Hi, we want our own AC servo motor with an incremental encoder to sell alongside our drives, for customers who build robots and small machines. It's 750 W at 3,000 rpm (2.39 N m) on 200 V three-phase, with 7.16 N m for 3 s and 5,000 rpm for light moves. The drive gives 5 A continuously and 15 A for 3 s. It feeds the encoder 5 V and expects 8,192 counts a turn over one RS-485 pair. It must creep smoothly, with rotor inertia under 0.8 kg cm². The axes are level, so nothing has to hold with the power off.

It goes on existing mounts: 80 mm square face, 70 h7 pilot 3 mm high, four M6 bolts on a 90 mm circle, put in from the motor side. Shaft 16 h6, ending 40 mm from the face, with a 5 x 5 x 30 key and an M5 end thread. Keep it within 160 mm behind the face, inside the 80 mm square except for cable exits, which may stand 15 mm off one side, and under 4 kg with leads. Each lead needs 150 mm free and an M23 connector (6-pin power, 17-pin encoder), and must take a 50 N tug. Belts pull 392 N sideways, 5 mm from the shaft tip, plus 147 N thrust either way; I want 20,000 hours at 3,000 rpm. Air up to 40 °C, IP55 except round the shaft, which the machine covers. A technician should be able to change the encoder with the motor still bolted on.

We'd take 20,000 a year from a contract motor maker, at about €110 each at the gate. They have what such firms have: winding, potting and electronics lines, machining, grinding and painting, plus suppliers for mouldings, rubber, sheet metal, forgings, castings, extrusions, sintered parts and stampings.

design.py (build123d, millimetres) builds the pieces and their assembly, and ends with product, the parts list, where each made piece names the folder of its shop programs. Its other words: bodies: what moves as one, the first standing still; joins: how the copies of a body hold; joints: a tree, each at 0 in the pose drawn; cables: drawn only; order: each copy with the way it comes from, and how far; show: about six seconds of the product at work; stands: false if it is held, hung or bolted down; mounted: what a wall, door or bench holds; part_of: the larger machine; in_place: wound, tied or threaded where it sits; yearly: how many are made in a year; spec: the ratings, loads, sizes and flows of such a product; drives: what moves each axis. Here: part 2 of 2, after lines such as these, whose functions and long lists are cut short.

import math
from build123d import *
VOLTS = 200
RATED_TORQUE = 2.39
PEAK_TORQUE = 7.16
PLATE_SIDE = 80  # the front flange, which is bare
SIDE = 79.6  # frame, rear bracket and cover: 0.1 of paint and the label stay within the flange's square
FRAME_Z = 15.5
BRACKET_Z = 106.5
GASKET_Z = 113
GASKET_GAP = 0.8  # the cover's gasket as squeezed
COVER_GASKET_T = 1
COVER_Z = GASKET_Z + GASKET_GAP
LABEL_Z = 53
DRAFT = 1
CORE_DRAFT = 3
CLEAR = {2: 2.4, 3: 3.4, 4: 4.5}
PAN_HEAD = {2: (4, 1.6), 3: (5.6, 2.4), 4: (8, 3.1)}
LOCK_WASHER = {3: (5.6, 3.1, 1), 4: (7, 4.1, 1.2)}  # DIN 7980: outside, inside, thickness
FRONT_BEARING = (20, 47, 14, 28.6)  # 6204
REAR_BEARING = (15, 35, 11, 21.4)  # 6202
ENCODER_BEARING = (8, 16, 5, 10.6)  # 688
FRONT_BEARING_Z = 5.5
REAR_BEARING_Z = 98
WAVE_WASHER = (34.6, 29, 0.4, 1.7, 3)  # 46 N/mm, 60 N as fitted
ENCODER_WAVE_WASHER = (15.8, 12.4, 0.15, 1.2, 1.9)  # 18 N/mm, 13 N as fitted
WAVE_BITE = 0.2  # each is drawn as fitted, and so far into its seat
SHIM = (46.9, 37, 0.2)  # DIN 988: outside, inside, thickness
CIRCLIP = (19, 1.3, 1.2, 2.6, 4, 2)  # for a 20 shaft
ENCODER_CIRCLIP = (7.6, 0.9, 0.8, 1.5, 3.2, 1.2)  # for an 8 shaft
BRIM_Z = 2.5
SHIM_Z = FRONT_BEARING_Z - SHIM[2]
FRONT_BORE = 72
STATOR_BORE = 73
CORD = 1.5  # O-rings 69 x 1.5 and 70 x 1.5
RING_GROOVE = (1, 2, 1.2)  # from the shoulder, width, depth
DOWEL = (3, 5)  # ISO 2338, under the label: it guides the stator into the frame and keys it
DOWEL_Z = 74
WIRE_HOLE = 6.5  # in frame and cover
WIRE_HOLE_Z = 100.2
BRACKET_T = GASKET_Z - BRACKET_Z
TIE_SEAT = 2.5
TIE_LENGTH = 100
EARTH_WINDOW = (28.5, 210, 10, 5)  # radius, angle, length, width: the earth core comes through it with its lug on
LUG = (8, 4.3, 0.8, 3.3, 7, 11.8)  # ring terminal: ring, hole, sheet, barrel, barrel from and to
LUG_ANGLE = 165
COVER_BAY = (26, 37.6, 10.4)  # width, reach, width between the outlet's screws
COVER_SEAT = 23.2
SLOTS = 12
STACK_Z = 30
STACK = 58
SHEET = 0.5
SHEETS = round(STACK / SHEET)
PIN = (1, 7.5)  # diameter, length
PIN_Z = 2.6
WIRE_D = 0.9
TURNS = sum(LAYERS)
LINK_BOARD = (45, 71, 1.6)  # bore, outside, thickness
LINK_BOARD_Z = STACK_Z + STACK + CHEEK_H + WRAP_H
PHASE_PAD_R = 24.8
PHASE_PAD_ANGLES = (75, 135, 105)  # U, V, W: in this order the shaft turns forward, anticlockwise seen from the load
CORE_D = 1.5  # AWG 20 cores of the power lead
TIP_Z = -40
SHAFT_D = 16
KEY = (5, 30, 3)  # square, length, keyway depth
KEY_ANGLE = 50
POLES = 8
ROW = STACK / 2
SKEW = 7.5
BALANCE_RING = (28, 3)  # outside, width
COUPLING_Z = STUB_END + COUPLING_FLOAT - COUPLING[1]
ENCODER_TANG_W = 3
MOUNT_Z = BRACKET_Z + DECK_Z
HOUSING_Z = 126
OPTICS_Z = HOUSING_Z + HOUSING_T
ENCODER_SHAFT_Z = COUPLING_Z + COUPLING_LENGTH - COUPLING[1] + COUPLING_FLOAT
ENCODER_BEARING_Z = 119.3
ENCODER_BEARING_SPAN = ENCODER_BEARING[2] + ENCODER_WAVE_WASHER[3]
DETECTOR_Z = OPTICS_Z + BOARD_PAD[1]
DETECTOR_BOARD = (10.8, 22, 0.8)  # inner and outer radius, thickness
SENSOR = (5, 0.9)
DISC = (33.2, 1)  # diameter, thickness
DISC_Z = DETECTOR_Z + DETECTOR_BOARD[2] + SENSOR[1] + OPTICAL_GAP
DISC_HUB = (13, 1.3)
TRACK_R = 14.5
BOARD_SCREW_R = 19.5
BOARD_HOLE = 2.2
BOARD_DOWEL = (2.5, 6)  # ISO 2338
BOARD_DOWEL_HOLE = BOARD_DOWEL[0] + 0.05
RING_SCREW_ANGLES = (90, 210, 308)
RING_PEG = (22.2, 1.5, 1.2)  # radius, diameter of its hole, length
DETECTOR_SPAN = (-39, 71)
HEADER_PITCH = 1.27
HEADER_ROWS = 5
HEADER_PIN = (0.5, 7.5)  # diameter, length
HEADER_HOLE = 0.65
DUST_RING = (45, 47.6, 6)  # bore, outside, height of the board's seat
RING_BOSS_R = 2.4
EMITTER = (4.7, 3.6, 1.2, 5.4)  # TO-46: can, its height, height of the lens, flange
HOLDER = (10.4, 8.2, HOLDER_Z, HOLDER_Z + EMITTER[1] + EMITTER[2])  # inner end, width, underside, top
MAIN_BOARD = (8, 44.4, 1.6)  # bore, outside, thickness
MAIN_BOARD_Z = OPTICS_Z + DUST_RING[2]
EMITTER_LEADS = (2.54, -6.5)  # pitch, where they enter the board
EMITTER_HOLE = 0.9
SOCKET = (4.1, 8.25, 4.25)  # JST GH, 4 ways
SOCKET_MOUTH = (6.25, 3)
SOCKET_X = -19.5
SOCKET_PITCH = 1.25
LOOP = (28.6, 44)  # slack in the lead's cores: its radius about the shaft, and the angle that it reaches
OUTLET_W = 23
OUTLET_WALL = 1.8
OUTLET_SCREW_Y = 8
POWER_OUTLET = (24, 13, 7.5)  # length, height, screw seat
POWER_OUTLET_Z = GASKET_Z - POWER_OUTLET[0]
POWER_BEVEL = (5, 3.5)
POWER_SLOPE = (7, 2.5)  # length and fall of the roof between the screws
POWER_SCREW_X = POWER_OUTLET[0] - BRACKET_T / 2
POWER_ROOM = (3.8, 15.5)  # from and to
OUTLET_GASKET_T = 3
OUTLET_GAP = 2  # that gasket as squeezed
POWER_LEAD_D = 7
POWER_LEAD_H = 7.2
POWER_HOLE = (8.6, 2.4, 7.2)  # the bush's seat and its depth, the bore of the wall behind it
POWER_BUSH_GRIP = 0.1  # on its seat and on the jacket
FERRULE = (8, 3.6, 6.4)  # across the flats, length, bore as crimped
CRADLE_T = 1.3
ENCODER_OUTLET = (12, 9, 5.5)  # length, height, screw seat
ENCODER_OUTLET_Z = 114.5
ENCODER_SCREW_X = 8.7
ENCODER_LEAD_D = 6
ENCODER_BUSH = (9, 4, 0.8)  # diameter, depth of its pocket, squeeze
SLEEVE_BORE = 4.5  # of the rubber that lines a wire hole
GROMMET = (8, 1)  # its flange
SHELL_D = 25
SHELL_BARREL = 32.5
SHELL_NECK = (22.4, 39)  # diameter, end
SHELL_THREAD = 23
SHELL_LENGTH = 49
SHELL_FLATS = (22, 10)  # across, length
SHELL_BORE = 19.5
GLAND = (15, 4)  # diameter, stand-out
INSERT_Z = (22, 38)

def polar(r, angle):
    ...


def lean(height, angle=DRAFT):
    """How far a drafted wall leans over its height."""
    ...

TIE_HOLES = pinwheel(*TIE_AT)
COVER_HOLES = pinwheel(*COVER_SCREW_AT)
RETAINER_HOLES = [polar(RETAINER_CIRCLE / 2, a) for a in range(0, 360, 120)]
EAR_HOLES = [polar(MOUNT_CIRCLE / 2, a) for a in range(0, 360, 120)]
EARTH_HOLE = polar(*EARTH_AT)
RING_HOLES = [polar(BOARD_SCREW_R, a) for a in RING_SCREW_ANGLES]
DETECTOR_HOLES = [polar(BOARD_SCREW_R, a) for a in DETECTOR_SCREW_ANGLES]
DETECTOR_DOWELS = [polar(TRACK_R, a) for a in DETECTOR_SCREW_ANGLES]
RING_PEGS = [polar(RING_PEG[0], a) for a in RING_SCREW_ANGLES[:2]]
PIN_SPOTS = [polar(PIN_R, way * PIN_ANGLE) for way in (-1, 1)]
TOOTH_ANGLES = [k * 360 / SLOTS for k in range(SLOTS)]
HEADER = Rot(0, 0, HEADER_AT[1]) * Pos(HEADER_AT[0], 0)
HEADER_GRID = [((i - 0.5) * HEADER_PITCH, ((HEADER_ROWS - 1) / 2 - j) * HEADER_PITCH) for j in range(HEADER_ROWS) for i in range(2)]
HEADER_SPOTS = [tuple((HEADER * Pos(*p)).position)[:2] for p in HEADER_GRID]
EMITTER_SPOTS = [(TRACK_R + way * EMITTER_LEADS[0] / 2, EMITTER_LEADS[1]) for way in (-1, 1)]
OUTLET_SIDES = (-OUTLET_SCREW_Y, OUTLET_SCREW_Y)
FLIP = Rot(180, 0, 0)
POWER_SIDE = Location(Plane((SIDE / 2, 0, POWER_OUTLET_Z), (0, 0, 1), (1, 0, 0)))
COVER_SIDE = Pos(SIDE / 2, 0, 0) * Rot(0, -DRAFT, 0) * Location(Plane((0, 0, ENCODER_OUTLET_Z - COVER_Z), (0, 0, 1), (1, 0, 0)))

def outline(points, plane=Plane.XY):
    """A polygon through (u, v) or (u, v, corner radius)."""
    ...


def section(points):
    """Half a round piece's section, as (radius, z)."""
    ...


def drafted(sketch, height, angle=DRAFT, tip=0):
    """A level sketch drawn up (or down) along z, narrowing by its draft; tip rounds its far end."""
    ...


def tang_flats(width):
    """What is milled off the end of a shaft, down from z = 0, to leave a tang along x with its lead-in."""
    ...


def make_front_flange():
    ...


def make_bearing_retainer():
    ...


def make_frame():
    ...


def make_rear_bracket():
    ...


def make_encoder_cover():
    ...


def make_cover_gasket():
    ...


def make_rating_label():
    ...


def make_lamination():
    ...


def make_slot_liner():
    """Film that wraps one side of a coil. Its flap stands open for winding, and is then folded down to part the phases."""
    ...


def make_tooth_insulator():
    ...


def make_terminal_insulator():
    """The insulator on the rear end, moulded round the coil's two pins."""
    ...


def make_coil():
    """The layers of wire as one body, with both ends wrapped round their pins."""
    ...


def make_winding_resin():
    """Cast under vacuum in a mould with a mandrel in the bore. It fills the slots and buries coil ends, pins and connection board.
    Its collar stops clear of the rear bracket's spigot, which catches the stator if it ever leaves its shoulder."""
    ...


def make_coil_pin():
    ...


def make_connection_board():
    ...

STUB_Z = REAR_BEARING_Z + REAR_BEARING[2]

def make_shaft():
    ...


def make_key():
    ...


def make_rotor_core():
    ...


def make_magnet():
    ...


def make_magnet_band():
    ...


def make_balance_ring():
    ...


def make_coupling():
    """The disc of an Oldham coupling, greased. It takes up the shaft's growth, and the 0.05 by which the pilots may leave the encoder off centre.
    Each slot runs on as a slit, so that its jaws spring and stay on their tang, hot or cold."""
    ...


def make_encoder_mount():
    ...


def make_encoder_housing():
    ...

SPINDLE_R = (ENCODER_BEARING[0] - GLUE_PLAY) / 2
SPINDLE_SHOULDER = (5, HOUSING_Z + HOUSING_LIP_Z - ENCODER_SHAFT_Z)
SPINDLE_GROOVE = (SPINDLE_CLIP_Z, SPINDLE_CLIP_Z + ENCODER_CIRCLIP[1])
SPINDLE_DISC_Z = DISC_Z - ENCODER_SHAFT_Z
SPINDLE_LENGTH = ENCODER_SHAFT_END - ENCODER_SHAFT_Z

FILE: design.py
SPINDLE_FRONT = [(SPINDLE_R - 0.3, 0), (SPINDLE_R, 0.3), (SPINDLE_R, SPINDLE_SHOULDER[1]), SPINDLE_SHOULDER,
                 (SPINDLE_SHOULDER[0], SPINDLE_DISC_Z - DISC_HUB[1]), (DISC_HUB[0] / 2, SPINDLE_DISC_Z - DISC_HUB[1])]
SPINDLE_REAR = [(SPINDLE_R - 0.3, SPINDLE_LENGTH), (SPINDLE_R, SPINDLE_LENGTH - 0.3), (SPINDLE_R, SPINDLE_DISC_Z), (DISC_HUB[0] / 2, SPINDLE_DISC_Z)]


def make_encoder_shaft():
    with BuildPart() as shaft:
        revolve(section([(0, 0), *SPINDLE_FRONT, *SPINDLE_REAR[::-1], (0, SPINDLE_LENGTH)]), Axis.Z)
        with BuildSketch(Plane.XY.offset(SPINDLE_GROOVE[0])):
            Circle(SPINDLE_R + 1)
            Circle(ENCODER_CIRCLIP[0] / 2, mode=Mode.SUBTRACT)
        extrude(amount=ENCODER_CIRCLIP[1], mode=Mode.SUBTRACT)
        with Locations(Rot(0, 0, 90) * FLIP):
            add(tang_flats(ENCODER_TANG_W), mode=Mode.SUBTRACT)
    return shaft.part


def make_code_disc():
    with BuildPart() as disc:
        with BuildSketch():
            Circle(DISC[0] / 2)
            Circle(SPINDLE_R + 0.1, mode=Mode.SUBTRACT)  # room to centre its pattern
        extrude(amount=DISC[1])
    return disc.part


def make_dust_ring():
    bore, outside, seat = DUST_RING
    start, width, under, top = HOLDER
    rim = seat + MAIN_BOARD[2]
    with BuildPart() as ring:
        revolve(section([(bore / 2 + lean(seat), 0), (outside / 2 - lean(seat), 0), (outside / 2, seat),
                         (outside / 2 - 0.05, rim), (bore / 2 + 0.05, rim), (bore / 2, seat)]), Axis.Z)
        with BuildSketch(Plane.XY.offset(seat)):
            for angle in RING_SCREW_ANGLES:
                with PolarLocations(BOARD_SCREW_R + 0.5, 1, angle):
                    SlotCenterToCenter(1, 2 * RING_BOSS_R)
                with PolarLocations(BOARD_SCREW_R + 2.25, 1, angle):
                    Rectangle(2.5, 2 * RING_BOSS_R)
        extrude(amount=-seat, taper=DRAFT)
        with BuildSketch():
            with Locations(*RING_PEGS):
                Circle(RING_PEG[1] / 2 - 0.05)
        extrude(amount=-RING_PEG[2], taper=CORE_DRAFT)
        # the emitter's holder reaches over the disc
        with BuildSketch(Plane.XY.offset(seat), mode=Mode.PRIVATE) as holder:
            with Locations((start, 0)):
                RectangleRounded(outside, width, 1, align=(Align.MIN, Align.CENTER))
            Circle(outside / 2 - 0.4, mode=Mode.INTERSECT)
        extrude(holder.sketch, under - seat)
        add(drafted(holder.sketch, top - seat))
        with BuildSketch(Plane.XY.offset(top)):
            with Locations((TRACK_R + 5.6, 0)):
                RectangleRounded(3.4, width - 3, 0.6)
        extrude(amount=under + 1.5 - top, taper=DRAFT, mode=Mode.SUBTRACT)
        with Locations((TRACK_R, 0)):
            Hole((EMITTER[0] + 0.05) / 2)
        with Locations(*RING_HOLES):
            Hole(CLEAR[2] / 2)
    return ring.part


def make_detector_board():
    inner, outer, thickness = DETECTOR_BOARD
    first, last = DETECTOR_SPAN
    with BuildPart() as board:
        with BuildSketch() as plan:
            Circle(outer)
            Circle(inner, mode=Mode.SUBTRACT)
            Polygon((0, 0), polar(2 * outer, first), polar(2 * outer, last), align=None, mode=Mode.INTERSECT)
            fillet(plan.vertices(), 1)
            with Locations(*DETECTOR_HOLES):
                Circle(BOARD_HOLE / 2, mode=Mode.SUBTRACT)
            with Locations(*DETECTOR_DOWELS):
                Circle(BOARD_DOWEL_HOLE / 2, mode=Mode.SUBTRACT)
            with Locations(*HEADER_SPOTS):
                Circle(HEADER_HOLE / 2, mode=Mode.SUBTRACT)
        extrude(amount=thickness)
    return board.part


def make_photo_array():
    """A phased array: its diodes lie at the disc's own pitch, and are the fixed grating."""
    with BuildPart() as chip:
        Box(SENSOR[0], SENSOR[0], SENSOR[1], align=(Align.CENTER, Align.CENTER, Align.MIN))
    return chip.part


def make_main_board():
    bore, outside, thickness = MAIN_BOARD
    with BuildPart() as board:
        with BuildSketch():
            Circle(outside / 2)
            Circle(bore / 2, mode=Mode.SUBTRACT)
            with Locations((HOLDER[0] - 0.3, 0)):
                RectangleRounded(outside, HOLDER[1] + 0.6, 1, align=(Align.MIN, Align.CENTER), mode=Mode.SUBTRACT)
            with Locations(*RING_HOLES):
                Circle(BOARD_HOLE / 2, mode=Mode.SUBTRACT)
            with Locations(*HEADER_SPOTS):
                Circle(HEADER_HOLE / 2, mode=Mode.SUBTRACT)
            with Locations(*EMITTER_SPOTS):
                Circle(EMITTER_HOLE / 2, mode=Mode.SUBTRACT)
        extrude(amount=thickness)
    return board.part


def make_board_header():
    with BuildPart() as header:
        Box(3.4, HEADER_ROWS * HEADER_PITCH, MAIN_BOARD_Z - DETECTOR_Z - DETECTOR_BOARD[2], align=(Align.CENTER, Align.CENTER, Align.MIN))
        with Locations(*HEADER_GRID):
            Hole(HEADER_PIN[0] / 2)
    return header.part


def make_header_pin():
    with BuildPart() as pin:
        Cylinder(HEADER_PIN[0] / 2, HEADER_PIN[1], align=(Align.CENTER, Align.CENTER, Align.MIN))
    return pin.part


def make_emitter():
    """A point source at the focus of a lens, in a TO-46 can. It shines along -z from its flange; its leads are bent over to the board.
    Its beam is parallel within 0.4 degrees: on the way to the diodes an edge blurs by 0.008, a fifth of the lines' pitch."""
    (pitch, y), (can, height, lens, flange) = EMITTER_LEADS, EMITTER
    end = MAIN_BOARD_Z - 0.6 - OPTICS_Z - HOLDER[3]
    with BuildPart() as lamp:
        with BuildSketch(Plane.XZ):
            with BuildLine():
                Polyline((0, -height - lens), (0, 0.3), (flange / 2, 0.3), (flange / 2, 0), (can / 2, 0),
                         (can / 2, -height), (can / 2 - 0.3, -height))
                TangentArc((0, -height - lens), (can / 2 - 0.3, -height), tangent=(1, 0))
            make_face()
        revolve(axis=Axis.Z)
        for way in (-1, 1):
            lead = [(0.25, 0), (0.25, 2.25, 1), (y - 0.25, 2.25, 1), (y - 0.25, end), (y + 0.25, end),
                    (y + 0.25, 1.75, 0.5), (-0.25, 1.75, 0.5), (-0.25, 0)]
            extrude(outline(lead, Plane.YZ.offset(way * pitch / 2)), 0.25, both=True)
    return lamp.part


def make_encoder_socket():
    depth, width, height = SOCKET
    with BuildPart() as socket:
        Box(depth, width, height, align=(Align.MIN, Align.CENTER, Align.MIN))
        with Locations((0, 0, 0.6)):
            Box(depth - 0.8, *SOCKET_MOUTH, align=(Align.MIN, Align.CENTER, Align.MIN), mode=Mode.SUBTRACT)
    return socket.part


def make_encoder_plug():
    with BuildPart() as plug:
        with Locations((SOCKET[0] - 0.8, 0, 0.6)):
            Box(5.7, SOCKET_MOUTH[0] + 0.02, SOCKET_MOUTH[1], align=(Align.MAX, Align.CENTER, Align.MIN))
        with Locations((-0.2, 0, 3.6)):
            Box(2.2, 3, 0.8, align=(Align.MAX, Align.CENTER, Align.MIN))  # the latch's key
    return plug.part


# Leads


def power_room():
    """The section inside the power outlet, across the lead."""
    half, top = OUTLET_W / 2 - OUTLET_WALL, POWER_OUTLET[1] - OUTLET_WALL
    side = [(half, 0), (half - 0.15, top - POWER_BEVEL[1] + 0.5), (half - POWER_BEVEL[0] + 0.8, top)]
    return side + [(-y, h) for y, h in side[::-1]]


def screw_notches(x, seat):
    """Room for an outlet's two screw heads, open to its rear and sides."""
    with BuildSketch(Plane.XY.offset(seat)) as sketch:
        with Locations(*[(x + 3, math.copysign(OUTLET_SCREW_Y + 3, y)) for y in OUTLET_SIDES]):
            RectangleRounded(12.2, 12.2, 2.5)
    return sketch.sketch


JACKET_END = POWER_ROOM[0] + FERRULE[1]  # inside the power outlet


def power_lead_way(outside=1):
    """The bush's seat and the bore behind it, from so far outside the outlet's wall."""
    seat, depth, bore = POWER_HOLE
    with BuildPart() as way:
        with Locations(Plane((0, 0, POWER_LEAD_H), z_dir=(1, 0, 0))):
            for d, end in ((seat, depth), (bore, POWER_ROOM[0])):
                with Locations((0, 0, end)):
                    Cylinder(d / 2, end + outside, align=(Align.CENTER, Align.CENTER, Align.MAX))
    return way.part


def make_power_outlet():
    length, height, seat = POWER_OUTLET
    half = OUTLET_W / 2
    with BuildPart() as outlet:
        with BuildSketch(Plane.XY.offset(OUTLET_GAP)):
            RectangleRounded(length, OUTLET_W, 1, align=(Align.MIN, Align.CENTER))
        extrude(amount=height - OUTLET_GAP, taper=DRAFT)
        for way in (-1, 1):
            bevel = [(way * half, height - POWER_BEVEL[1]), (way * half, height), (way * (half - POWER_BEVEL[0]), height)]
            extrude(outline(bevel, Plane.YZ), length, dir=(1, 0, 0), mode=Mode.SUBTRACT)
        slope = [(length - POWER_SLOPE[0], height), (length, height), (length, height - POWER_SLOPE[1])]
        extrude(outline(slope, Plane.XZ), half, both=True, mode=Mode.SUBTRACT)
        # the foot on the rear bracket's milled pad sets how far the gasket is squeezed
        with BuildSketch():
            with Locations((POWER_SCREW_X, 0)):
                RectangleRounded(BRACKET_T - 0.4, OUTLET_W - 0.4, 1)
        extrude(amount=OUTLET_GAP)
        with BuildPart(mode=Mode.SUBTRACT):
            extrude(outline(power_room(), Plane.YZ), length, dir=(1, 0, 0))
            room = [(POWER_ROOM[0] - 0.15, 0), (POWER_ROOM[1], 0), (POWER_ROOM[1] - 0.2, height), (POWER_ROOM[0], height)]
            extrude(outline(room, Plane.XZ), half, both=True, mode=Mode.INTERSECT)
        # a cradle keeps the ferrule from turning
        corner, flat = (FERRULE[0] + 0.1) / math.sqrt(3), POWER_LEAD_H + FERRULE[0] / 2
        cheek = [(corner + 0.05, OUTLET_GAP + 1.5), (corner, POWER_LEAD_H), (corner / 2, flat), (corner / 2, flat + 0.3),
                 (corner + CRADLE_T + 0.1, flat + 0.3), (corner + CRADLE_T, OUTLET_GAP + 1.5)]
        with BuildPart():
            for way in (-1, 1):
                extrude(outline([(way * y, z) for y, z in cheek], Plane.YZ), length, dir=(1, 0, 0))
            ends = [(POWER_ROOM[0] - 0.5, 0), (JACKET_END - 0.2, 0), (JACKET_END, height), (POWER_ROOM[0] - 0.5, height)]
            extrude(outline(ends, Plane.XZ), half, both=True, mode=Mode.INTERSECT)
        with BuildSketch():
            with Locations((POWER_SCREW_X, 0)):
                RectangleRounded(3.4, 6.2, 1)
        extrude(amount=height - POWER_SLOPE[1] - 1, taper=DRAFT, mode=Mode.SUBTRACT)
        add(drafted(screw_notches(POWER_SCREW_X, seat), height, -DRAFT), mode=Mode.SUBTRACT)
        with Locations(*[(POWER_SCREW_X, y) for y in OUTLET_SIDES]):
            Hole(CLEAR[3] / 2)
        add(power_lead_way(), mode=Mode.SUBTRACT)
    return outlet.part


def make_power_bush():
    """The seal round the jacket: bonded to it, and squeezed between it and its seat in the outlet."""
    bore, r, length = POWER_LEAD_D / 2 - POWER_BUSH_GRIP, POWER_HOLE[0] / 2 + POWER_BUSH_GRIP, POWER_HOLE[1] - 0.2
    with BuildPart() as bush:
        revolve(section([(bore, 0), (r - 0.3, 0), (r, -0.3), (r, -length), (bore, -length)]), Axis.Z)
    return bush.part


def make_lead_ferrule():
    """Crimped on to the end of the jacket: the outlet's wall takes a pull on the lead, and its cradle a twist."""
    flats, length, bore = FERRULE
    with BuildPart() as ferrule:
        with BuildSketch():
            RegularPolygon(flats / 2, 6, major_radius=False)
            Circle(bore / 2, mode=Mode.SUBTRACT)
        extrude(amount=length)
    return ferrule.part


def make_wire_grommet():
    (d, flange), bore, length = GROMMET, SLEEVE_BORE, (SIDE - STATOR_BORE) / 2
    with BuildPart() as grommet:
        revolve(section([(bore / 2, flange), (d / 2, flange), (d / 2, 0), (WIRE_HOLE / 2, 0),
                         (WIRE_HOLE / 2 - 0.1, -length), (bore / 2, -length)]), Axis.Z)
    return grommet.part


def make_outlet_gasket():
    with BuildPart() as gasket:
        with BuildSketch():
            RectangleRounded(POWER_OUTLET[0] - BRACKET_T, OUTLET_W, 1, align=(Align.MIN, Align.CENTER))
            with Locations((WIRE_HOLE_Z - POWER_OUTLET_Z, 0)):
                Circle(GROMMET[0] / 2 + 0.1, mode=Mode.SUBTRACT)
        extrude(amount=OUTLET_GASKET_T)
    return gasket.part


def make_encoder_outlet():
    length, height, seat = ENCODER_OUTLET
    with BuildPart() as outlet:
        with BuildSketch():
            RectangleRounded(length, OUTLET_W, 1.2, align=(Align.MIN, Align.CENTER))
        extrude(amount=height, taper=DRAFT)
        fillet(outlet.edges().group_by(Axis.Z)[-1], 0.8)
        add(drafted(screw_notches(ENCODER_SCREW_X, seat), height, -DRAFT), mode=Mode.SUBTRACT)
        with BuildSketch():
            with Locations((length / 2, 0)):
                Circle(ENCODER_BUSH[0] / 2 + 0.1)
        extrude(amount=ENCODER_BUSH[1], taper=DRAFT, mode=Mode.SUBTRACT)
        with BuildSketch():
            with Locations((length / 2, 0)):
                Circle(ENCODER_LEAD_D / 2 + 0.1 + lean(height))
            with Locations(*[(ENCODER_SCREW_X, y) for y in OUTLET_SIDES]):
                Circle(CLEAR[3] / 2 + lean(seat))
        extrude(amount=height, taper=DRAFT, mode=Mode.SUBTRACT)
        with BuildSketch():
            with Locations(*[(2.9, y * 0.95) for y in OUTLET_SIDES]):
                RectangleRounded(2.4, 4.2, 0.8)
        extrude(amount=height - OUTLET_WALL, taper=DRAFT, mode=Mode.SUBTRACT)
    return outlet.part


def make_encoder_bush():
    """Bonded to the jacket, and squeezed round it by the outlet; its nose lines the hole in the cover."""
    bore, length, r, top = SLEEVE_BORE, SIDE / 2 - COVER_BAY[1], ENCODER_BUSH[0] / 2, ENCODER_BUSH[1] + ENCODER_BUSH[2]
    with BuildPart() as bush:
        revolve(section([(bore / 2, 1), (ENCODER_LEAD_D / 2, 1), (ENCODER_LEAD_D / 2, top), (r, top), (r, 0), (WIRE_HOLE / 2, 0),
                         (WIRE_HOLE / 2 - 0.1, -length), (bore / 2, -length)]), Axis.Z)
    return bush.part


def make_connector_shell():
    r, crest, (neck, neck_end) = SHELL_D / 2, SHELL_THREAD / 2, SHELL_NECK
    thread = [p for z in range(neck_end, SHELL_LENGTH) for p in ((crest - 0.45, z), (crest, z + 0.5))]
    with BuildPart() as shell:
        revolve(section([(GLAND[0] / 2 - 1, 0), (r - 1, 0), (r, 1), (r, SHELL_BARREL - 0.8), (r - 0.8, SHELL_BARREL),
                         (neck / 2, SHELL_BARREL), (neck / 2, neck_end - 0.3), *thread,
                         (crest - 0.6, SHELL_LENGTH), (SHELL_BORE / 2, SHELL_LENGTH), (SHELL_BORE / 2, 3), (GLAND[0] / 2 - 1, 3)]), Axis.Z)
        with Locations(*[(way * (SHELL_FLATS[0] / 2 + 2), 0, 0) for way in (-1, 1)]):
            Box(4, SHELL_D, 2 * SHELL_FLATS[1], mode=Mode.SUBTRACT)
    return shell.part


def connector_gland(lead):
    r, out = GLAND[0] / 2, GLAND[1]
    with BuildPart() as gland:
        revolve(section([(lead / 2, -out), (r - 2.5, -out, 0.6), (r - 2.2, 1.2 - out), (r, 1.2 - out, 1), (r, 0), (r - 1, 0),
                         (r - 1, 3), (SHELL_BORE / 2, 3), (SHELL_BORE / 2, 14), (lead / 2, 14)]), Axis.Z)
    return gland.part


def connector_insert(pins, pin_d):
    with BuildPart() as insert:
        with BuildSketch(Plane.XY.offset(INSERT_Z[0])):
            Circle(SHELL_BORE / 2)
        extrude(amount=INSERT_Z[1] - INSERT_Z[0])
        with BuildSketch(Plane.XY.offset(INSERT_Z[1])):
            with Locations(*pins):
                Circle(pin_d / 2)
            with Locations((0, SHELL_BORE / 2 - 0.9)):
                Rectangle(2, 1.6)  # coding key
        extrude(amount=8)
    return insert.part


def make_power_gland():
    return connector_gland(POWER_LEAD_D)


def make_encoder_gland():
    return connector_gland(ENCODER_LEAD_D)


def make_power_insert():
    return connector_insert([polar(5.5, a) for a in range(0, 360, 60)], 2)


def make_encoder_insert():
    return connector_insert([polar(6.5, a) for a in range(15, 360, 30)] + [polar(3, a) for a in range(18, 360, 72)], 1)


# Standard parts


def pan_screw(size, length):
    d, h = PAN_HEAD[size]
    with BuildPart() as screw:
        revolve(section([(0, -length), (size / 2 - 0.3, -length), (size / 2, 0.3 - length),
                         (size / 2, 0), (d / 2, 0), (d / 2, h, 0.55 * h), (0, h)]), Axis.Z)
        with BuildSketch(Plane.XY.offset(h)):
            Rectangle(size, 0.22 * size)
            Rectangle(0.22 * size, size)
        extrude(amount=-0.6 * h, mode=Mode.SUBTRACT)
    return screw.part


def make_tie_screw():
    with BuildPart() as screw:
        revolve(section([(0, -TIE_LENGTH), (1.55, -TIE_LENGTH), (2, 0.45 - TIE_LENGTH), (2, 0), (3.5, 0), (3.5, 3.6), (3.15, 4), (0, 4)]), Axis.Z)
        with BuildSketch(Plane.XY.offset(4)):
            RegularPolygon(1.5, 6, major_radius=False)
        extrude(amount=-2.2, mode=Mode.SUBTRACT)
    return screw.part


def ball_track(bearing, play):
    """The section of the path that the balls run in."""
    bore, outside, width, _ = bearing
    with BuildSketch(Plane.XZ) as track:
        with Locations(((bore + outside) / 4, width / 2)):
            Circle(0.15 * (outside - bore) + play)
    return track.sketch


def inner_ring(bearing):
    bore, _, width, land = bearing
    with BuildPart() as ring:
        revolve(section([(bore / 2 + 0.3, 0), (land / 2, 0), (land / 2, width), (bore / 2 + 0.3, width),
                         (bore / 2, width - 0.3), (bore / 2, 0.3)]), Axis.Z)
        revolve(ball_track(bearing, 0.02), Axis.Z, mode=Mode.SUBTRACT)
    return ring.part


def outer_ring(bearing):
    """The outer ring with its balls and seals."""
    _, outside, width, land = bearing
    r, seal, race = outside / 2, land / 2 + 0.15, outside / 2 - (outside - land) / 6
    with BuildPart() as ring:
        revolve(section([(seal, 0.3), (race, 0.3), (race, 0), (r - 0.3, 0), (r, 0.3), (r, width - 0.3), (r - 0.3, width),
                         (race, width), (race, width - 0.3), (seal, width - 0.3)]), Axis.Z)
        revolve(ball_track(bearing, 0), Axis.Z)
    return ring.part


def o_ring(bore):
    with BuildPart() as ring:
        Torus((bore - CORD) / 2, CORD / 2)
    return ring.part


def wave_washer(sizes):
    outside, inside, sheet, high, _ = sizes
    wave = (high + WAVE_BITE - sheet) / 2
    rims = [Edge.make_spline([(*polar(d / 2, a), wave + polar(wave, 3 * a)[0]) for a in range(0, 360, 10)], periodic=True) for d in (inside, outside)]
    with BuildPart() as washer:
        extrude(Face.make_surface_from_curves(*rims), sheet, dir=(0, 0, 1))
    return washer.part


def make_shim():
    outside, inside, thickness = SHIM
    with BuildPart() as shim:
        with BuildSketch():
            Circle(outside / 2)
            Circle(inside / 2, mode=Mode.SUBTRACT)
        extrude(amount=thickness)
    return shim.part


def lock_washer(size):
    outside, inside, thickness = LOCK_WASHER[size]
    with BuildPart() as washer:
        with BuildSketch():
            Circle(outside / 2)
            Circle(inside / 2, mode=Mode.SUBTRACT)
            Rectangle(outside, 0.2, align=(Align.MIN, Align.CENTER), mode=Mode.SUBTRACT)
        extrude(amount=thickness)
    return washer.part


def dowel(d, length):
    with BuildPart() as pin:
        Cylinder(d / 2, length, align=(Align.CENTER, Align.CENTER, Align.MIN))
        chamfer(pin.edges().filter_by(GeomType.CIRCLE), 0.1 * d)
    return pin.part


def circlip(sizes):
    groove, _, thickness, width, lug, hole = sizes
    inner, across = groove / 2, 1.8 * hole
    with BuildPart() as clip:
        with BuildSketch():
            with Locations((0, 0.2 * width)):
                Circle(inner + 0.8 * width)
            with Locations((0, -0.6 * inner)):
                Rectangle(2 * (across + hole), inner + lug, align=(Align.CENTER, Align.MAX))
            Circle(inner + lug, mode=Mode.INTERSECT)
            Circle(inner, mode=Mode.SUBTRACT)
            Rectangle(2 * (across - hole), 2 * (inner + lug), align=(Align.CENTER, Align.MAX), mode=Mode.SUBTRACT)
            with Locations(*[(way * across, -math.sqrt((inner + lug - hole) ** 2 - across**2)) for way in (-1, 1)]):
                Circle(hole / 2, mode=Mode.SUBTRACT)  # for the pliers
        extrude(amount=thickness)
    return clip.part


def make_earth_lug():
    ring, hole, sheet, barrel, start, end = LUG
    with BuildPart() as lug:
        with BuildSketch():
            Circle(ring / 2)
            Rectangle(start + 1, barrel - 0.6, align=(Align.MIN, Align.CENTER))
            Circle(hole / 2, mode=Mode.SUBTRACT)
        extrude(amount=sheet)
        with BuildSketch(Plane.YZ.offset(start)):
            with Locations((0, barrel / 2 + 0.05)):
                Circle(barrel / 2)
                Circle(CORE_D / 2, mode=Mode.SUBTRACT)
        extrude(amount=end - start)
    return lug.part


MOTOR = Location(Plane((0, 0, PLATE_SIDE / 2), (-1, 0, 0), (0, 1, 0)))
ROTOR = MOTOR * Rot(0, 0, KEY_ANGLE)
ENCODER = MOTOR * Rot(0, 0, 180)
TEETH = [MOTOR * Rot(0, 0, a) * Pos(0, 0, STACK_Z) for a in TOOTH_ANGLES]
ROWS = [ROTOR * Rot(0, 0, k * SKEW) * Pos(0, 0, STACK_Z + k * ROW) for k in range(2)]
POWER = MOTOR * POWER_SIDE
POWER_ENTRY = POWER * Location(Plane.YZ) * Pos(0, POWER_LEAD_H, 0)
SIGNAL = MOTOR * Pos(0, 0, COVER_Z) * COVER_SIDE
EARTH = MOTOR * Pos(*EARTH_HOLE, MOUNT_Z) * Rot(0, 0, LUG_ANGLE)
PLUG = ENCODER * Pos(SOCKET_X, 0, MAIN_BOARD_Z + MAIN_BOARD[2])
POWER_CONNECTOR = Pos(5, -72, SHELL_D / 2) * Rot(0, 0, 9) * Rot(28, 0, 0) * Rot(0, 90, 0)
ENCODER_CONNECTOR = Pos(8.3, -22.8, SHELL_D / 2) * Rot(0, 0, -25) * Rot(-55, 0, 0) * Rot(0, 90, 0)

if __name__ == "__main__":
    lamination, liner, coil, pin = make_lamination(), make_slot_liner(), make_coil(), make_coil_pin()
    insulator, terminal_insulator, header_pin = make_tooth_insulator(), make_terminal_insulator(), make_header_pin()
    core, magnet, balance_ring, tie_screw, shell = make_rotor_core(), make_magnet(), make_balance_ring(), make_tie_screw(), make_connector_shell()
    m2x5, m2x12 = pan_screw(2, 5), pan_screw(2, 12)
    m3x8, m3x10, m3x12, m3x20, m3x30 = (pan_screw(3, length) for length in (8, 10, 12, 20, 30))
    m3_washer, board_dowel = lock_washer(3), dowel(*BOARD_DOWEL)
    small_inner, small_outer = inner_ring(ENCODER_BEARING), outer_ring(ENCODER_BEARING)
    small_seats = [ENCODER * Pos(0, 0, ENCODER_BEARING_Z + k * ENCODER_BEARING_SPAN) for k in range(2)]
    ring_z = RING_GROOVE[0] + RING_GROOVE[1] / 2
    assembly = Compound(children=[
        MOTOR * Pos(0, 0, FRAME_Z) * make_frame(),  # Frame-1
        MOTOR * make_front_flange(),  # Front flange-1
        MOTOR * Pos(0, 0, BRACKET_Z) * make_rear_bracket(),  # Rear bracket-1
        MOTOR * Pos(0, 0, COVER_Z) * make_encoder_cover(),  # Encoder cover-1
        MOTOR * Pos(0, 0, GASKET_Z + (GASKET_GAP - COVER_GASKET_T) / 2) * make_cover_gasket(),  # Cover gasket-1
        MOTOR * Pos(0, 0, FRAME_Z + ring_z) * o_ring(FRONT_BORE),  # Front O-ring-1
        MOTOR * Pos(0, 0, BRACKET_Z - ring_z) * o_ring(STATOR_BORE),  # Rear O-ring-1
        *[MOTOR * Pos(x, y, BRACKET_Z + TIE_SEAT) * tie_screw for x, y in TIE_HOLES],  # Tie screw
        *[MOTOR * Pos(x, y, COVER_Z + COVER_SEAT) * m3x30 for x, y in COVER_HOLES],  # Cover screw
        POWER * Pos(LABEL_Z - POWER_OUTLET_Z, 0, 0) * make_rating_label(),  # Rating label-1
        *[tooth * Pos(0, 0, k * SHEET) * lamination for tooth in TEETH for k in range(SHEETS)],  # Lamination
        *[tooth * FLIP * insulator for tooth in TEETH],  # Tooth insulator
        *[tooth * Pos(0, 0, STACK) * terminal_insulator for tooth in TEETH],  # Terminal insulator
        *[tooth * Pos(0, 0, STACK / 2) * Rot(turn, 0, 0) * liner for tooth in TEETH for turn in (0, 180)],  # Slot liner
        *[tooth * coil for tooth in TEETH],  # Coil
        MOTOR * make_winding_resin(),  # Winding resin-1
        *[tooth * Pos(x, y, STACK + PIN_Z) * pin for tooth in TEETH for x, y in PIN_SPOTS],  # Coil pin
        MOTOR * Pos(0, 0, LINK_BOARD_Z) * make_connection_board(),  # Connection board-1
        POWER * Pos(DOWEL_Z - POWER_OUTLET_Z, 0, -DOWEL[1]) * dowel(*DOWEL),  # Stator dowel-1
        EARTH * make_earth_lug(),  # Earth lug-1
        EARTH * Pos(0, 0, LUG[2]) * lock_washer(4),  # Earth washer-1
        EARTH * Pos(0, 0, LUG[2] + LOCK_WASHER[4][2]) * pan_screw(4, 8),  # Earth screw-1
        ROTOR * make_shaft(),  # Shaft-1
        ROTOR * Pos(SHAFT_D / 2 - KEY[2], 0, TIP_Z) * make_key(),  # Key-1
        *[row * core for row in ROWS],  # Rotor core
        *[row * Rot(0, 0, k * 360 / POLES) * magnet for row in ROWS for k in range(POLES)],  # Magnet
        ROWS[0] * make_magnet_band(),  # Magnet band-1
        *[ROTOR * Pos(0, 0, z) * FLIP * balance_ring for z in (STACK_Z, STACK_Z + STACK + BALANCE_RING[1])],  # Balance ring
        ROTOR * Pos(0, 0, FRONT_BEARING_Z) * inner_ring(FRONT_BEARING),  # Front bearing inner ring-1
        MOTOR * Pos(0, 0, FRONT_BEARING_Z) * outer_ring(FRONT_BEARING),  # Front bearing outer ring-1
        ROTOR * Pos(0, 0, FRONT_BEARING_Z - CIRCLIP[2]) * circlip(CIRCLIP),  # Circlip-1
        MOTOR * Pos(0, 0, SHIM_Z) * make_shim(),  # Shim-1
        MOTOR * make_bearing_retainer(),  # Bearing retainer-1
        *[MOTOR * Pos(x, y, BRIM_Z) * FLIP * m3x8 for x, y in RETAINER_HOLES],  # Retainer screw
        ROTOR * Pos(0, 0, REAR_BEARING_Z) * inner_ring(REAR_BEARING),  # Rear bearing inner ring-1
        MOTOR * Pos(0, 0, REAR_BEARING_Z) * outer_ring(REAR_BEARING),  # Rear bearing outer ring-1
        MOTOR * Pos(0, 0, STUB_Z) * wave_washer(WAVE_WASHER),  # Wave washer-1
        ROTOR * Pos(0, 0, COUPLING_Z) * make_coupling(),  # Coupling-1
        ENCODER * Pos(0, 0, MOUNT_Z) * make_encoder_mount(),  # Encoder mount-1
        ENCODER * Pos(0, 0, HOUSING_Z) * make_encoder_housing(),  # Encoder housing-1
        *[ENCODER * Pos(x, y, OPTICS_Z) * m3_washer for x, y in EAR_HOLES],  # Encoder washer
        *[ENCODER * Pos(x, y, OPTICS_Z + LOCK_WASHER[3][2]) * m3x20 for x, y in EAR_HOLES],  # Encoder screw
        *[seat * small_inner for seat in small_seats],  # Encoder bearing inner ring
        *[seat * small_outer for seat in small_seats],  # Encoder bearing outer ring
        ENCODER * Pos(0, 0, ENCODER_BEARING_Z + ENCODER_BEARING[2]) * wave_washer(ENCODER_WAVE_WASHER),  # Encoder wave washer-1
        ROTOR * Pos(0, 0, ENCODER_SHAFT_Z) * make_encoder_shaft(),  # Encoder shaft-1
        ROTOR * Pos(0, 0, ENCODER_BEARING_Z - ENCODER_CIRCLIP[2]) * circlip(ENCODER_CIRCLIP),  # Encoder circlip-1
        ROTOR * Pos(0, 0, DISC_Z) * make_code_disc(),  # Code disc-1
        *[ENCODER * Pos(x, y, DETECTOR_Z + DETECTOR_BOARD[2] + 0.2 - BOARD_DOWEL[1]) * board_dowel for x, y in DETECTOR_DOWELS],  # Detector dowel
        ENCODER * Pos(0, 0, DETECTOR_Z) * make_detector_board(),  # Detector board-1
        ENCODER * Pos(TRACK_R, 0, DETECTOR_Z + DETECTOR_BOARD[2]) * make_photo_array(),  # Photo array-1
        *[ENCODER * Pos(x, y, DETECTOR_Z + DETECTOR_BOARD[2]) * m2x5 for x, y in DETECTOR_HOLES],  # Detector screw
        ENCODER * Pos(0, 0, DETECTOR_Z + DETECTOR_BOARD[2]) * HEADER * make_board_header(),  # Board header-1
        *[ENCODER * Pos(x, y, DETECTOR_Z - 0.4) * header_pin for x, y in HEADER_SPOTS],  # Header pin
        ENCODER * Pos(0, 0, OPTICS_Z) * make_dust_ring(),  # Dust ring-1
        ENCODER * Pos(0, 0, MAIN_BOARD_Z) * make_main_board(),  # Main board-1
        *[ENCODER * Pos(x, y, MAIN_BOARD_Z + MAIN_BOARD[2]) * m2x12 for x, y in RING_HOLES],  # Board screw
        ENCODER * Pos(TRACK_R, 0, OPTICS_Z + HOLDER[3]) * make_emitter(),  # Emitter-1
        PLUG * make_encoder_socket(),  # Encoder socket-1
        PLUG * make_encoder_plug(),  # Encoder plug-1
        POWER * Pos(WIRE_HOLE_Z - POWER_OUTLET_Z, 0, 0) * make_wire_grommet(),  # Wire grommet-1
        POWER * Pos(0, 0, (OUTLET_GAP - OUTLET_GASKET_T) / 2) * make_outlet_gasket(),  # Outlet gasket-1
        POWER_ENTRY * Pos(0, 0, POWER_HOLE[1]) * make_power_bush(),  # Power bush-1
        POWER_ENTRY * Pos(0, 0, POWER_ROOM[0]) * make_lead_ferrule(),  # Lead ferrule-1

        POWER * make_power_outlet(),  # Power outlet-1
        *[POWER * Pos(POWER_SCREW_X, y, POWER_OUTLET[2]) * m3x12 for y in OUTLET_SIDES],  # Power outlet screw
        SIGNAL * Pos(ENCODER_OUTLET[0] / 2, 0, -ENCODER_BUSH[2] / 2) * make_encoder_bush(),  # Encoder bush-1
        SIGNAL * make_encoder_outlet(),  # Encoder outlet-1
        *[SIGNAL * Pos(ENCODER_SCREW_X, y, ENCODER_OUTLET[2]) * m3x10 for y in OUTLET_SIDES],  # Encoder outlet screw
        POWER_CONNECTOR * shell,  # Power connector shell-1
        POWER_CONNECTOR * make_power_gland(),  # Power connector gland-1
        POWER_CONNECTOR * make_power_insert(),  # Power connector insert-1
        ENCODER_CONNECTOR * shell,  # Encoder connector shell-1
        ENCODER_CONNECTOR * make_encoder_gland(),  # Encoder connector gland-1
        ENCODER_CONNECTOR * make_encoder_insert(),  # Encoder connector insert-1
    ])


def copies(name, count, first=1):
    return [f"{name}-{k}" for k in range(first, first + count)]


def made(folder, material, finish, **more):
    return {"folder": folder, "material": material, "finish": finish, **more}


def bought(name, material, finish, grams, **more):
    return {"bought": name, "material": material, "finish": finish, "grams": grams, **more}


def world(place, *point):
    return [round(v, 2) for v in (place * Pos(*point)).position]


def heading(place, *way):
    return [round(v, 3) for v in (place * Pos(*way)).position - place.position]


def cable(d, finish, points, start, end):
    """A cable through points, with its headings at both ends; between them it follows its neighbours."""
    ways = [start, *([round(v, 3) for v in ((Vector(c) - Vector(b)).normalized() + (Vector(b) - Vector(a)).normalized()).normalized()]
                     for a, b, c in zip(points, points[1:], points[2:])), end]
    return {"d": d, "finish": finish, "through": [["stator", list(p), list(w)] for p, w in zip(points, ways)]}


FRONT, REAR, LEFT, RIGHT = [0, -1, 0], [0, 1, 0], [-1, 0, 0], [1, 0, 0]


def lead_core(d, finish, corners):
    """A core that runs straight from corner to corner, with bends of three diameters' radius."""
    corners = [Vector(c) for c in corners]
    ways = [(b - a).normalized() for a, b in zip(corners, corners[1:])]
    stations = [(corners[0], ways[0])]
    for corner, before, after in zip(corners[1:], ways, ways[1:]):
        tangent = lean(3 * d, before.get_angle(after) / 2)
        stations += [(corner - before * tangent, before), (corner + after * tangent, after)]
    stations.append((corners[-1], ways[-1]))
    return {"d": d, "finish": finish, "through": [["stator", *([round(v, 3) for v in vector] for vector in station)] for station in stations]}


def power_core(finish, across, up, lane, sweep, ends):
    """One of the four cores of the power lead: out of the jacket, through the frame, and round its lane by sweep's (angle, z)."""
    y, rise = (side * (CORE_D + 0.1) / 2 for side in (across, up))
    x, z = SIDE / 2 + POWER_LEAD_H + rise, WIRE_HOLE_Z + rise
    corners = [(x, y, POWER_OUTLET_Z + JACKET_END - 1), (x, y, z), (lane, y, z), *[(*polar(lane, angle), height) for angle, height in sweep]]
    return lead_core(CORE_D, finish, [world(MOTOR, *p) for p in corners] + ends)


def into_pad(angle):
    return [world(MOTOR, *polar(PHASE_PAD_R, angle), LINK_BOARD_Z + LINK_BOARD[2] + z) for z in (5, -0.5)]


def to_earth_lug():
    """Up through the bracket's window, and along the deck into the lug."""
    r, angle = EARTH_WINDOW[:2]
    height = LUG[3] / 2 + 0.05
    rise = [(*polar(r, angle - 5), WIRE_HOLE_Z + 2), (*polar(r, angle - 5), MOUNT_Z + height)]
    return [*(world(MOTOR, *p) for p in rise), *(world(EARTH, LUG[5] + x, 0, height) for x in (4, -3))]


def encoder_core(finish, k):
    """One core of the encoder lead: through the cover's wall, round a slack loop that lets the cover come off, and into the plug."""
    y, low, high = (k - 1.5) * SOCKET_PITCH, ENCODER_OUTLET_Z + ENCODER_OUTLET[0] / 2, MAIN_BOARD_Z + MAIN_BOARD[2] + 2.1
    r, reach = LOOP[0] - y, LOOP[1]
    loop = [(*polar(r, angle), z) for angle, z in ((reach / 2, low), (reach, low), (reach, high), (reach / 2, high))]
    corners = [(SIDE / 2 + 0.6, -0.8 * y, low), (r, -0.8 * y, low), *loop, (r, y, high), (2.4 - SOCKET_X, y, high)]
    return lead_core(1, finish, [world(MOTOR, *p) for p in corners])


POWER_LEAD = [world(POWER, JACKET_END, 0, POWER_LEAD_H), world(POWER, -3, 0, POWER_LEAD_H), (-55.5, 67, 39), (-63, 50, 36), (-65.7, 27, 26),
              (-57.6, -7.7, 12), (-51.8, -24.7, 8), (-43.4, -43.4, 5), (-32.8, -60, 6), (-17.6, -70.6, 9),
              world(POWER_CONNECTOR, 0, 0, -GLAND[1] - 2), world(POWER_CONNECTOR, 0, 0, INSERT_Z[0])]
ENCODER_LEAD = [world(SIGNAL, ENCODER_OUTLET[0] / 2, 0, 0.6), world(SIGNAL, ENCODER_OUTLET[0] / 2, 0, ENCODER_OUTLET[1]), (-61, 113, 36),
                (-70.4, 97.1, 30), (-84.2, 83.4, 20), (-94, 66, 10), (-88.4, 36.1, 3), (-74.9, 19.3, 3), (-57.5, 1.7, 3),
                (-44.2, -6, 4), (-24.5, -12.7, 7), world(ENCODER_CONNECTOR, 0, 0, -GLAND[1] - 2), world(ENCODER_CONNECTOR, 0, 0, INSERT_Z[0])]

STACKS = [copies("Lamination", SHEETS, 1 + k * SHEETS) for k in range(SLOTS)]
INSULATORS, TERMINALS = copies("Tooth insulator", SLOTS), copies("Terminal insulator", SLOTS)
COILS, PINS = copies("Coil", SLOTS), copies("Coil pin", 2 * SLOTS)
HEADER_PINS = copies("Header pin", len(HEADER_SPOTS))
STACKER = "board-stacking pin header 2x5, 1.27 mm pitch"
POWER_PLUG = "M23 power connector, cable coupler, 6 pins, 250 V 20 A"
SIGNAL_PLUG = "M23 signal connector, cable coupler, 17 pins, shielded"


def put(names, way=None, travel=0):
    names = [names] if isinstance(names, str) else names
    return {"put": names, "from": way, "travel": travel} if way else {"put": names}


def each(names, way, travel):
    return [put(name, way, travel) for name in names]


def wound_segment(k):
    """One tooth is stacked, insulated and wound by itself."""
    return {"group": f"segment {k + 1}", "steps": [
        put(STACKS[k][0]),
        *each(STACKS[k][1:], REAR, 2),
        put(INSULATORS[k], FRONT, 12),
        {"group": f"terminal {k + 1}", "steps": [put(PINS[2 * k:2 * k + 2]), put(TERMINALS[k], FRONT, 4)]},  # moulded round the pins
        put(f"@terminal {k + 1}", REAR, 12),
        *[put(name, heading(TEETH[k], 0, way, 0), 10) for name, way in zip(copies("Slot liner", 2, 2 * k + 1), (1, -1))],
        {"put": [COILS[k]], "in_place": "wound"}]}


product = {
    "name": "AC servo motor, 750 W, with incremental encoder",
    "yearly": 20000,
    "pieces": {
        "Frame": made("frame", "aluminium 6063-T6", "#202022 paint"),
        "Front flange": made("front_flange", "aluminium A380", "aluminium"),
        "Rear bracket": made("rear_bracket", "aluminium A380", "#202022 paint"),
        "Encoder cover": made("encoder_cover", "aluminium A380", "#202022 paint"),
        "Cover gasket": made("cover_gasket", "rubber NBR", "black rubber"),
        "Bearing retainer": made("bearing_retainer", "aluminium A380", "#202022 paint"),
        "Rating label": made("rating_label", "PET", "light grey plastic"),  # printed with the ratings and a hot-surface mark
        "Lamination": made("lamination", "electrical steel M400-50A", "steel"),
        "Tooth insulator": made("tooth_insulator", "PBT-GF30 V0", "#e6dfc8 plastic"),
        "Terminal insulator": made("terminal_insulator", "PBT-GF30 V0", "#e6dfc8 plastic"),
        "Slot liner": made("slot_liner", "PET", "white plastic"),
        "Connection board": made("connection_board", "FR4", "green plastic"),
        "Shaft": made("shaft", "steel C45", "steel"),
        "Rotor core": made("rotor_core", "sintered steel", "steel"),  # structural copper steel FC-0205, yield 340 MPa; its flux is steady
        "Balance ring": made("balance_ring", "brass C360", "brass"),
        "Coupling": made("coupling", "PPS-GF40", "dark grey plastic"),
        "Encoder mount": made("encoder_mount", "PBT-GF30 V0", "black plastic"),
        "Encoder housing": made("encoder_housing", "aluminium A380", "aluminium"),
        "Encoder shaft": made("encoder_shaft", "stainless steel 303", "stainless steel"),
        "Dust ring": made("dust_ring", "PBT-GF30 V0", "black plastic"),
        "Detector board": made("detector_board", "FR4", "green plastic"),
        "Main board": made("main_board", "FR4", "green plastic"),
        "Power outlet": made("power_outlet", "PBT-GF30 V0", "black plastic"),
        "Power bush": made("power_bush", "rubber NBR", "black rubber"),
        "Wire grommet": made("wire_grommet", "rubber NBR", "black rubber"),
        "Outlet gasket": made("outlet_gasket", "foam", "black rubber"),
        "Encoder outlet": made("encoder_outlet", "PBT-GF30 V0", "black plastic"),
        "Encoder bush": made("encoder_bush", "rubber NBR", "black rubber"),
        "Coil": bought(f"enamelled copper wire {WIRE_D} mm, grade 2, {TURNS} turns", "copper", "copper", 33.4),
        "Winding resin": bought("mineral-filled epoxy potting resin, class F", "epoxy", "#8a5a2b plastic", 75),
        "Coil pin": bought(f"tinned terminal pin {PIN[0]} x {PIN[1]}", "brass C260", "tin", 0.05),
        "Magnet": bought("NdFeB N42SH segment magnet 29 x 10.6 x 3, nickel-plated", "NdFeB", "nickel", 6.3),
        "Magnet band": bought("aramid cord in epoxy resin", "aramid", "#c9a227 plastic", 1.8),
        "Key": bought("parallel key 5 x 5 x 30, one end round, steel C45", "steel C45", "steel", 5.8),
        "Circlip": bought("shaft circlip DIN 471 20 x 1.2, groove 19 x 1.3", "spring steel", "blackened spring steel", 1.3, flexible=True),
        "Encoder circlip": bought("shaft circlip DIN 471 8 x 0.8, groove 7.6 x 0.9", "spring steel", "blackened spring steel", 0.2, flexible=True),
        "Wave washer": bought("wave spring washer for bearing 6202, 34.6 x 29 x 0.4, free height 3, 60 N at 1.7",
                              "spring steel", "bright steel", 0.878, flexible=True),
        "Encoder wave washer": bought("wave spring washer for bearing 688, 15.8 x 12.4 x 0.15, free height 1.9, 13 N at 1.2",
                                      "spring steel", "bright steel", 0.09, flexible=True),
        "Shim": bought("shim ring 37 x 47 x 0.2, steel, DIN 988", "steel", "steel", 1),
        "Earth washer": bought("spring lock washer M4, DIN 7980, square section, 4.1 x 7 x 1.2", "zinc steel", "zinc steel", 0.23),
        "Encoder washer": bought("spring lock washer M3, DIN 7980, square section, 3.1 x 5.6 x 1", "zinc steel", "zinc steel", 0.102),
        "Earth lug": bought("bare ring terminal R1.25-4, 0.25 to 1.65 mm2, M4", "copper", "tin", 0.7),
        "Lead ferrule": bought("hexagon crimp ferrule for 7 mm cable, 8 across the flats", "brass C260", "nickel", 0.7),
        "Code disc": bought("encoder code disc 33.2 x 1 for iC-PT3348H, chrome on glass, 2048 lines, index and commutation tracks",
                            "glass", "clear", 2.1),
        "Photo array": bought("phased-array encoder sensor iC-PT3348H, optoQFN32 5 x 5, 5 V, ABZ and UVW, LED control",
                              "epoxy", "#30304a plastic", 0.06),
        "Emitter": bought("point-source infrared LED with collimating lens, TO-46, 850 nm, 50 mA, leads formed", "steel", "nickel", 0.35),
        "Board header": bought(STACKER, "PBT", "black plastic", 0.15),
        "Header pin": bought(STACKER, "brass C260", "gold", 0.015),
        "Encoder socket": bought("JST GH socket SM04B-GHS-TB, 4 ways, 1 A", "PA6", "#efe8d2 plastic", 0.2),
        "Encoder plug": bought("JST GH plug GHR-04V-S, 4 ways, 1 A", "PBT", "white plastic", 0.1),
        "Power connector shell": bought(POWER_PLUG, "brass", "nickel", 58),
        "Power connector gland": bought(POWER_PLUG, "PA6", "black plastic", 4),
        "Power connector insert": bought(POWER_PLUG, "PBT", "dark grey plastic", 12),
        "Encoder connector shell": bought(SIGNAL_PLUG, "brass", "nickel", 58),
        "Encoder connector gland": bought(SIGNAL_PLUG, "PA6", "black plastic", 4),
        "Encoder connector insert": bought(SIGNAL_PLUG, "PBT", "dark grey plastic", 11),
        "Front bearing inner ring": {"bought": "BEARING 6204"},
        "Front bearing outer ring": {"bought": "BEARING 6204"},
        "Rear bearing inner ring": {"bought": "BEARING 6202"},
        "Rear bearing outer ring": {"bought": "BEARING 6202"},
        "Encoder bearing inner ring": {"bought": "BEARING 688"},
        "Encoder bearing outer ring": {"bought": "BEARING 688"},
        "Front O-ring": {"bought": "ORING 69x1.5", "material": "rubber NBR"},
        "Rear O-ring": {"bought": "ORING 70x1.5", "material": "rubber NBR"},
        "Stator dowel": {"bought": "ISO2338 3x5"},
        "Detector dowel": {"bought": "ISO2338 2.5x6"},
        # All screws but the earth screw take thread locker. On plastics and boards an M3 is tightened to 0.3 N m, an M2 to 0.1.
        "Tie screw": {"bought": "ISO4762 M4x100"},
        "Cover screw": {"bought": "ISO7045 M3x30"},
        "Retainer screw": {"bought": "ISO7045 M3x8"},
        "Encoder screw": {"bought": "ISO7045 M3x20"},
        "Power outlet screw": {"bought": "ISO7045 M3x12"},
        "Encoder outlet screw": {"bought": "ISO7045 M3x10"},
        "Earth screw": {"bought": "ISO7045 M4x8"},
        "Board screw": {"bought": "ISO7045 M2x12"},
        "Detector screw": {"bought": "ISO7045 M2x5"},
    },
    "bodies": {
        "stator": ["Frame-1"],
        "rotor": ["Shaft-1", "Key-1", *copies("Rotor core", 2), *copies("Magnet", 2 * POLES), "Magnet band-1", *copies("Balance ring", 2),
                  "Front bearing inner ring-1", "Rear bearing inner ring-1", "Circlip-1",
                  "Coupling-1", "Encoder shaft-1", "Encoder circlip-1", *copies("Encoder bearing inner ring", 2), "Code disc-1"],
    },
    "joins": [
        *[[a, b, "weld"] for stack in STACKS for a, b in zip(stack, stack[1:])],  # a laser seam in the groove of each segment's back
        *[[stack[SHEETS // 2], "Frame-1", "glue"] for stack in STACKS],
        ["Stator dowel-1", "Frame-1", "press"],  # carries the torque if the frame overheats
        *[[coil_name, name, "linked"] for ends in (INSULATORS, TERMINALS) for coil_name, name in zip(COILS, ends)],
        *[["Winding resin-1", name, "glue"] for name in (*COILS, *(stack[0] for stack in STACKS), "Connection board-1")],
        *[[TERMINALS[k // 2], name, "overmould"] for k, name in enumerate(PINS)],
        *[[name, other, "solder"] for k, name in enumerate(PINS) for other in (COILS[k // 2], "Connection board-1")],
        *[[name, "Shaft-1", "press"] for name in (*copies("Rotor core", 2), *copies("Balance ring", 2), "Key-1")],
        ["Balance ring-2", "Rotor core-2", "glue"],  # brass loses part of its grip when hot
        *[[f"{end} bearing inner ring-1", "Shaft-1", "press"] for end in ("Front", "Rear")],
        *[[f"Magnet-{k + 1}", other, "glue"] for k in range(2 * POLES) for other in (f"Rotor core-{k // POLES + 1}", "Magnet band-1")],
        # the encoder's bearing rings are bonded where the wave washer has set them
        *[[name, "Encoder housing-1", "glue"] for name in copies("Encoder bearing outer ring", 2)],
        *[[name, "Encoder shaft-1", "glue"] for name in (*copies("Encoder bearing inner ring", 2), "Code disc-1")],
        *[[name, "Encoder housing-1", "press"] for name in copies("Detector dowel", 2)],
        *[[name, "Detector board-1", "solder"] for name in (*HEADER_PINS, "Photo array-1")],
        *[[name, "Main board-1", "solder"] for name in (*HEADER_PINS, "Emitter-1", "Encoder socket-1")],
        ["Encoder plug-1", "Encoder socket-1", "press"],  # it latches
        ["Rating label-1", "Frame-1", "glue"],
    ],
    "joints": [{"name": "shaft", "type": "hinge", "on": "stator", "moves": "rotor", "at": world(MOTOR, 0, 0, 0), "axis": FRONT}],
    "drives": [{"joint": "shaft", "by": ["Coil-1", "Magnet-1"], "rated": RATED_TORQUE, "peak": PEAK_TORQUE, "speed": 30000, "brake": False}],
    # Supply: both rails come from the servo drive in its cabinet, which also holds the fuses and the stop circuit.
    #   200 V three-phase, 4.4 A (13.4 A for 3 s): power connector, power lead, cores U, V, W, connection board, twelve coils in star.
    #   Earth: power connector, green-yellow core, M4 lug on the rear bracket's turned, unpainted deck; on to the frame by its bare faces.
    #   5 V, 0.1 A: encoder connector, encoder lead, plug, main board, header; this regulates the emitter's current.
    #   Position: detector, header, controller, RS-485 driver, plug, the lead's data pair, encoder connector.
    "cables": [
        cable(POWER_LEAD_D, "black rubber", POWER_LEAD, FRONT, heading(POWER_CONNECTOR, 0, 0, 1)),
        cable(ENCODER_LEAD_D, "black rubber", ENCODER_LEAD, heading(SIGNAL, 0, 0, 1), heading(ENCODER_CONNECTOR, 0, 0, 1)),
        power_core("red plastic", -1, 1, 26, [(40, 102.6)], into_pad(PHASE_PAD_ANGLES[0])),
        power_core("white plastic", 1, 1, 30, [(35, 102.8), (70, 104.4), (102, 104.4)], into_pad(PHASE_PAD_ANGLES[1])),
        power_core("blue plastic", 1, -1, 30, [(35, 101), (70, 102.6)], into_pad(PHASE_PAD_ANGLES[2])),
        power_core("#7fb52a plastic", -1, -1, 30, [(angle, WIRE_HOLE_Z) for angle in range(-32, -140, -32)], to_earth_lug()),
        *[encoder_core(f"{colour} plastic", k) for k, colour in enumerate(("red", "black", "light blue", "white"))],
    ],
    "order": [
        put("Frame-1"),
        put("Stator dowel-1", LEFT, 10),
        {"group": "wound stator", "steps": [
            wound_segment(0),
            put("@segment 1"),
            *[step for k in range(1, SLOTS) for step in (wound_segment(k), put(f"@segment {k + 1}", REAR, 80))],
            put("Connection board-1", REAR, 22),
            {"put": ["Winding resin-1"], "in_place": "poured"}]},
        put("@wound stator", REAR, 90),  # into the hot frame: the funnel in its nose finds the dowel while it is still free to turn
        put("Wire grommet-1", LEFT, 10),  # the cores go in through it; while the frame is open three are soldered, and the earth lug is crimped
        {"group": "rotor and flange", "steps": [
            put("Shaft-1"),
            *each(["Balance ring-1", *copies("Rotor core", 2), "Balance ring-2"], REAR, 90),
            *[put(f"Magnet-{k + 1}", heading(ROWS[k // POLES], *polar(1, k * 360 / POLES), 0), 6) for k in range(2 * POLES)],
            {"put": ["Magnet band-1"], "in_place": "wound"},
            put(["Front bearing inner ring-1", "Front bearing outer ring-1"], FRONT, 62),
            put("Circlip-1", FRONT, 48),
            put(["Rear bearing inner ring-1", "Rear bearing outer ring-1"], REAR, 18),
            put("Front flange-1", REAR, 120),
            put("Shim-1", FRONT, 50),
            put("Bearing retainer-1", FRONT, 54),
            put(copies("Retainer screw", 3), FRONT, 16),
            put("Front O-ring-1", REAR, 100)]},
        put("@rotor and flange", FRONT, 220),
        {"group": "bracket", "steps": [put("Rear bracket-1"), put("Rear O-ring-1", FRONT, 10), put("Wave washer-1", FRONT, 15)]},
        put("@bracket", REAR, 150),  # its window passes over the earth core, which stands up from the stator
        put(copies("Tie screw", 4), REAR, 200),
        *each(["Earth lug-1", "Earth washer-1", "Earth screw-1"], REAR, 25),
        {"group": "encoder", "steps": [
            put("Encoder housing-1"),
            put(copies("Detector dowel", 2), REAR, 8),
            put(["Encoder bearing inner ring-2", "Encoder bearing outer ring-2"], FRONT, 14),
            put("Encoder wave washer-1", FRONT, 10),
            put(["Encoder bearing inner ring-1", "Encoder bearing outer ring-1"], FRONT, 10),
            put("Encoder shaft-1", REAR, 20),
            put("Encoder circlip-1", FRONT, 8),
            {"group": "detector", "steps": [put("Detector board-1"), put("Photo array-1", REAR, 3), put(["Board header-1", *HEADER_PINS], REAR, 3)]},
            put("@detector", REAR, 10),
            put(copies("Detector screw", 2), REAR, 12),
            put("Code disc-1", REAR, 8),
            put("Dust ring-1", REAR, 12),
            {"group": "main board", "steps": [put("Main board-1"), put("Encoder socket-1", REAR, 4)]},
            put("@main board", REAR, 6),
            put(copies("Board screw", 3), REAR, 15),
            put("Emitter-1", REAR, 8)]},
        put("Coupling-1", REAR, 165),
        put("Encoder mount-1", REAR, 175),
        put("@encoder", REAR, 200),
        put(copies("Encoder washer", 3), REAR, 210),
        put(copies("Encoder screw", 3), REAR, 235),  # then the commutation angle is measured, and stored on the main board
        {"group": "cover", "steps": [
            put("Encoder cover-1"),
            put("Encoder bush-1", heading(SIGNAL, 0, 0, 1), 15),
            put("Encoder outlet-1", heading(SIGNAL, 0, 0, 1), 30),
            put(copies("Encoder outlet screw", 2), heading(SIGNAL, 0, 0, 1), 50)]},
        put("Cover gasket-1", REAR, 260),
        put("Encoder plug-1", LEFT, 8),
        put("@cover", REAR, 275),
        put(copies("Cover screw", 4), REAR, 300),
        put("Outlet gasket-1", LEFT, 16),
        {"group": "power outlet", "steps": [
            put("Power outlet-1"),
            put("Power bush-1", FRONT, 5),
            put("Lead ferrule-1", RIGHT, 14)]},  # crimped once the lead is through the wall, and drawn back into its cradle
        put("@power outlet", LEFT, 36),
        put(copies("Power outlet screw", 2), LEFT, 55),
        put("Key-1", heading(ROTOR, 1, 0, 0), 6),
        put("Rating label-1", LEFT, 5),
        # each connector is put together on its lead, with the cores crimped into the pins
        *[put([f"{lead} connector {part}-1" for part in ("shell", "gland", "insert")], RIGHT, 60) for lead in ("Encoder", "Power")],
    ],
    "show": [{"move": {"shaft": 90}, "seconds": 0.8}, {"move": {"shaft": 180}, "seconds": 0.8},
             {"move": {"shaft": 1080}, "seconds": 2.4}, {"move": {"shaft": 0}, "seconds": 2}],
    "part_of": "servo axis of a robot or machine",
    "stands": False,
    "mounted": ["Front flange-1"],
    "spec": {
        "grams": 3400,
        "volts": VOLTS,
        "watts": 750,
        "ip": 55,  # but for the gap round the shaft, which the driven machine must cover
        "mates": [["Front flange-1", "PCD 90"], ["Shaft-1", "M5"]],
        "loads": [{"on": "Shaft-1", "newtons": 392, "way": [0, 0, -1], "at": world(MOTOR, 0, 0, TIP_Z + 5)},
                  {"on": "Shaft-1", "newtons": 147, "way": REAR, "at": world(MOTOR, 0, 0, TIP_Z)}, {"joint": "shaft", "newton_metres": PEAK_TORQUE}],
    },
}
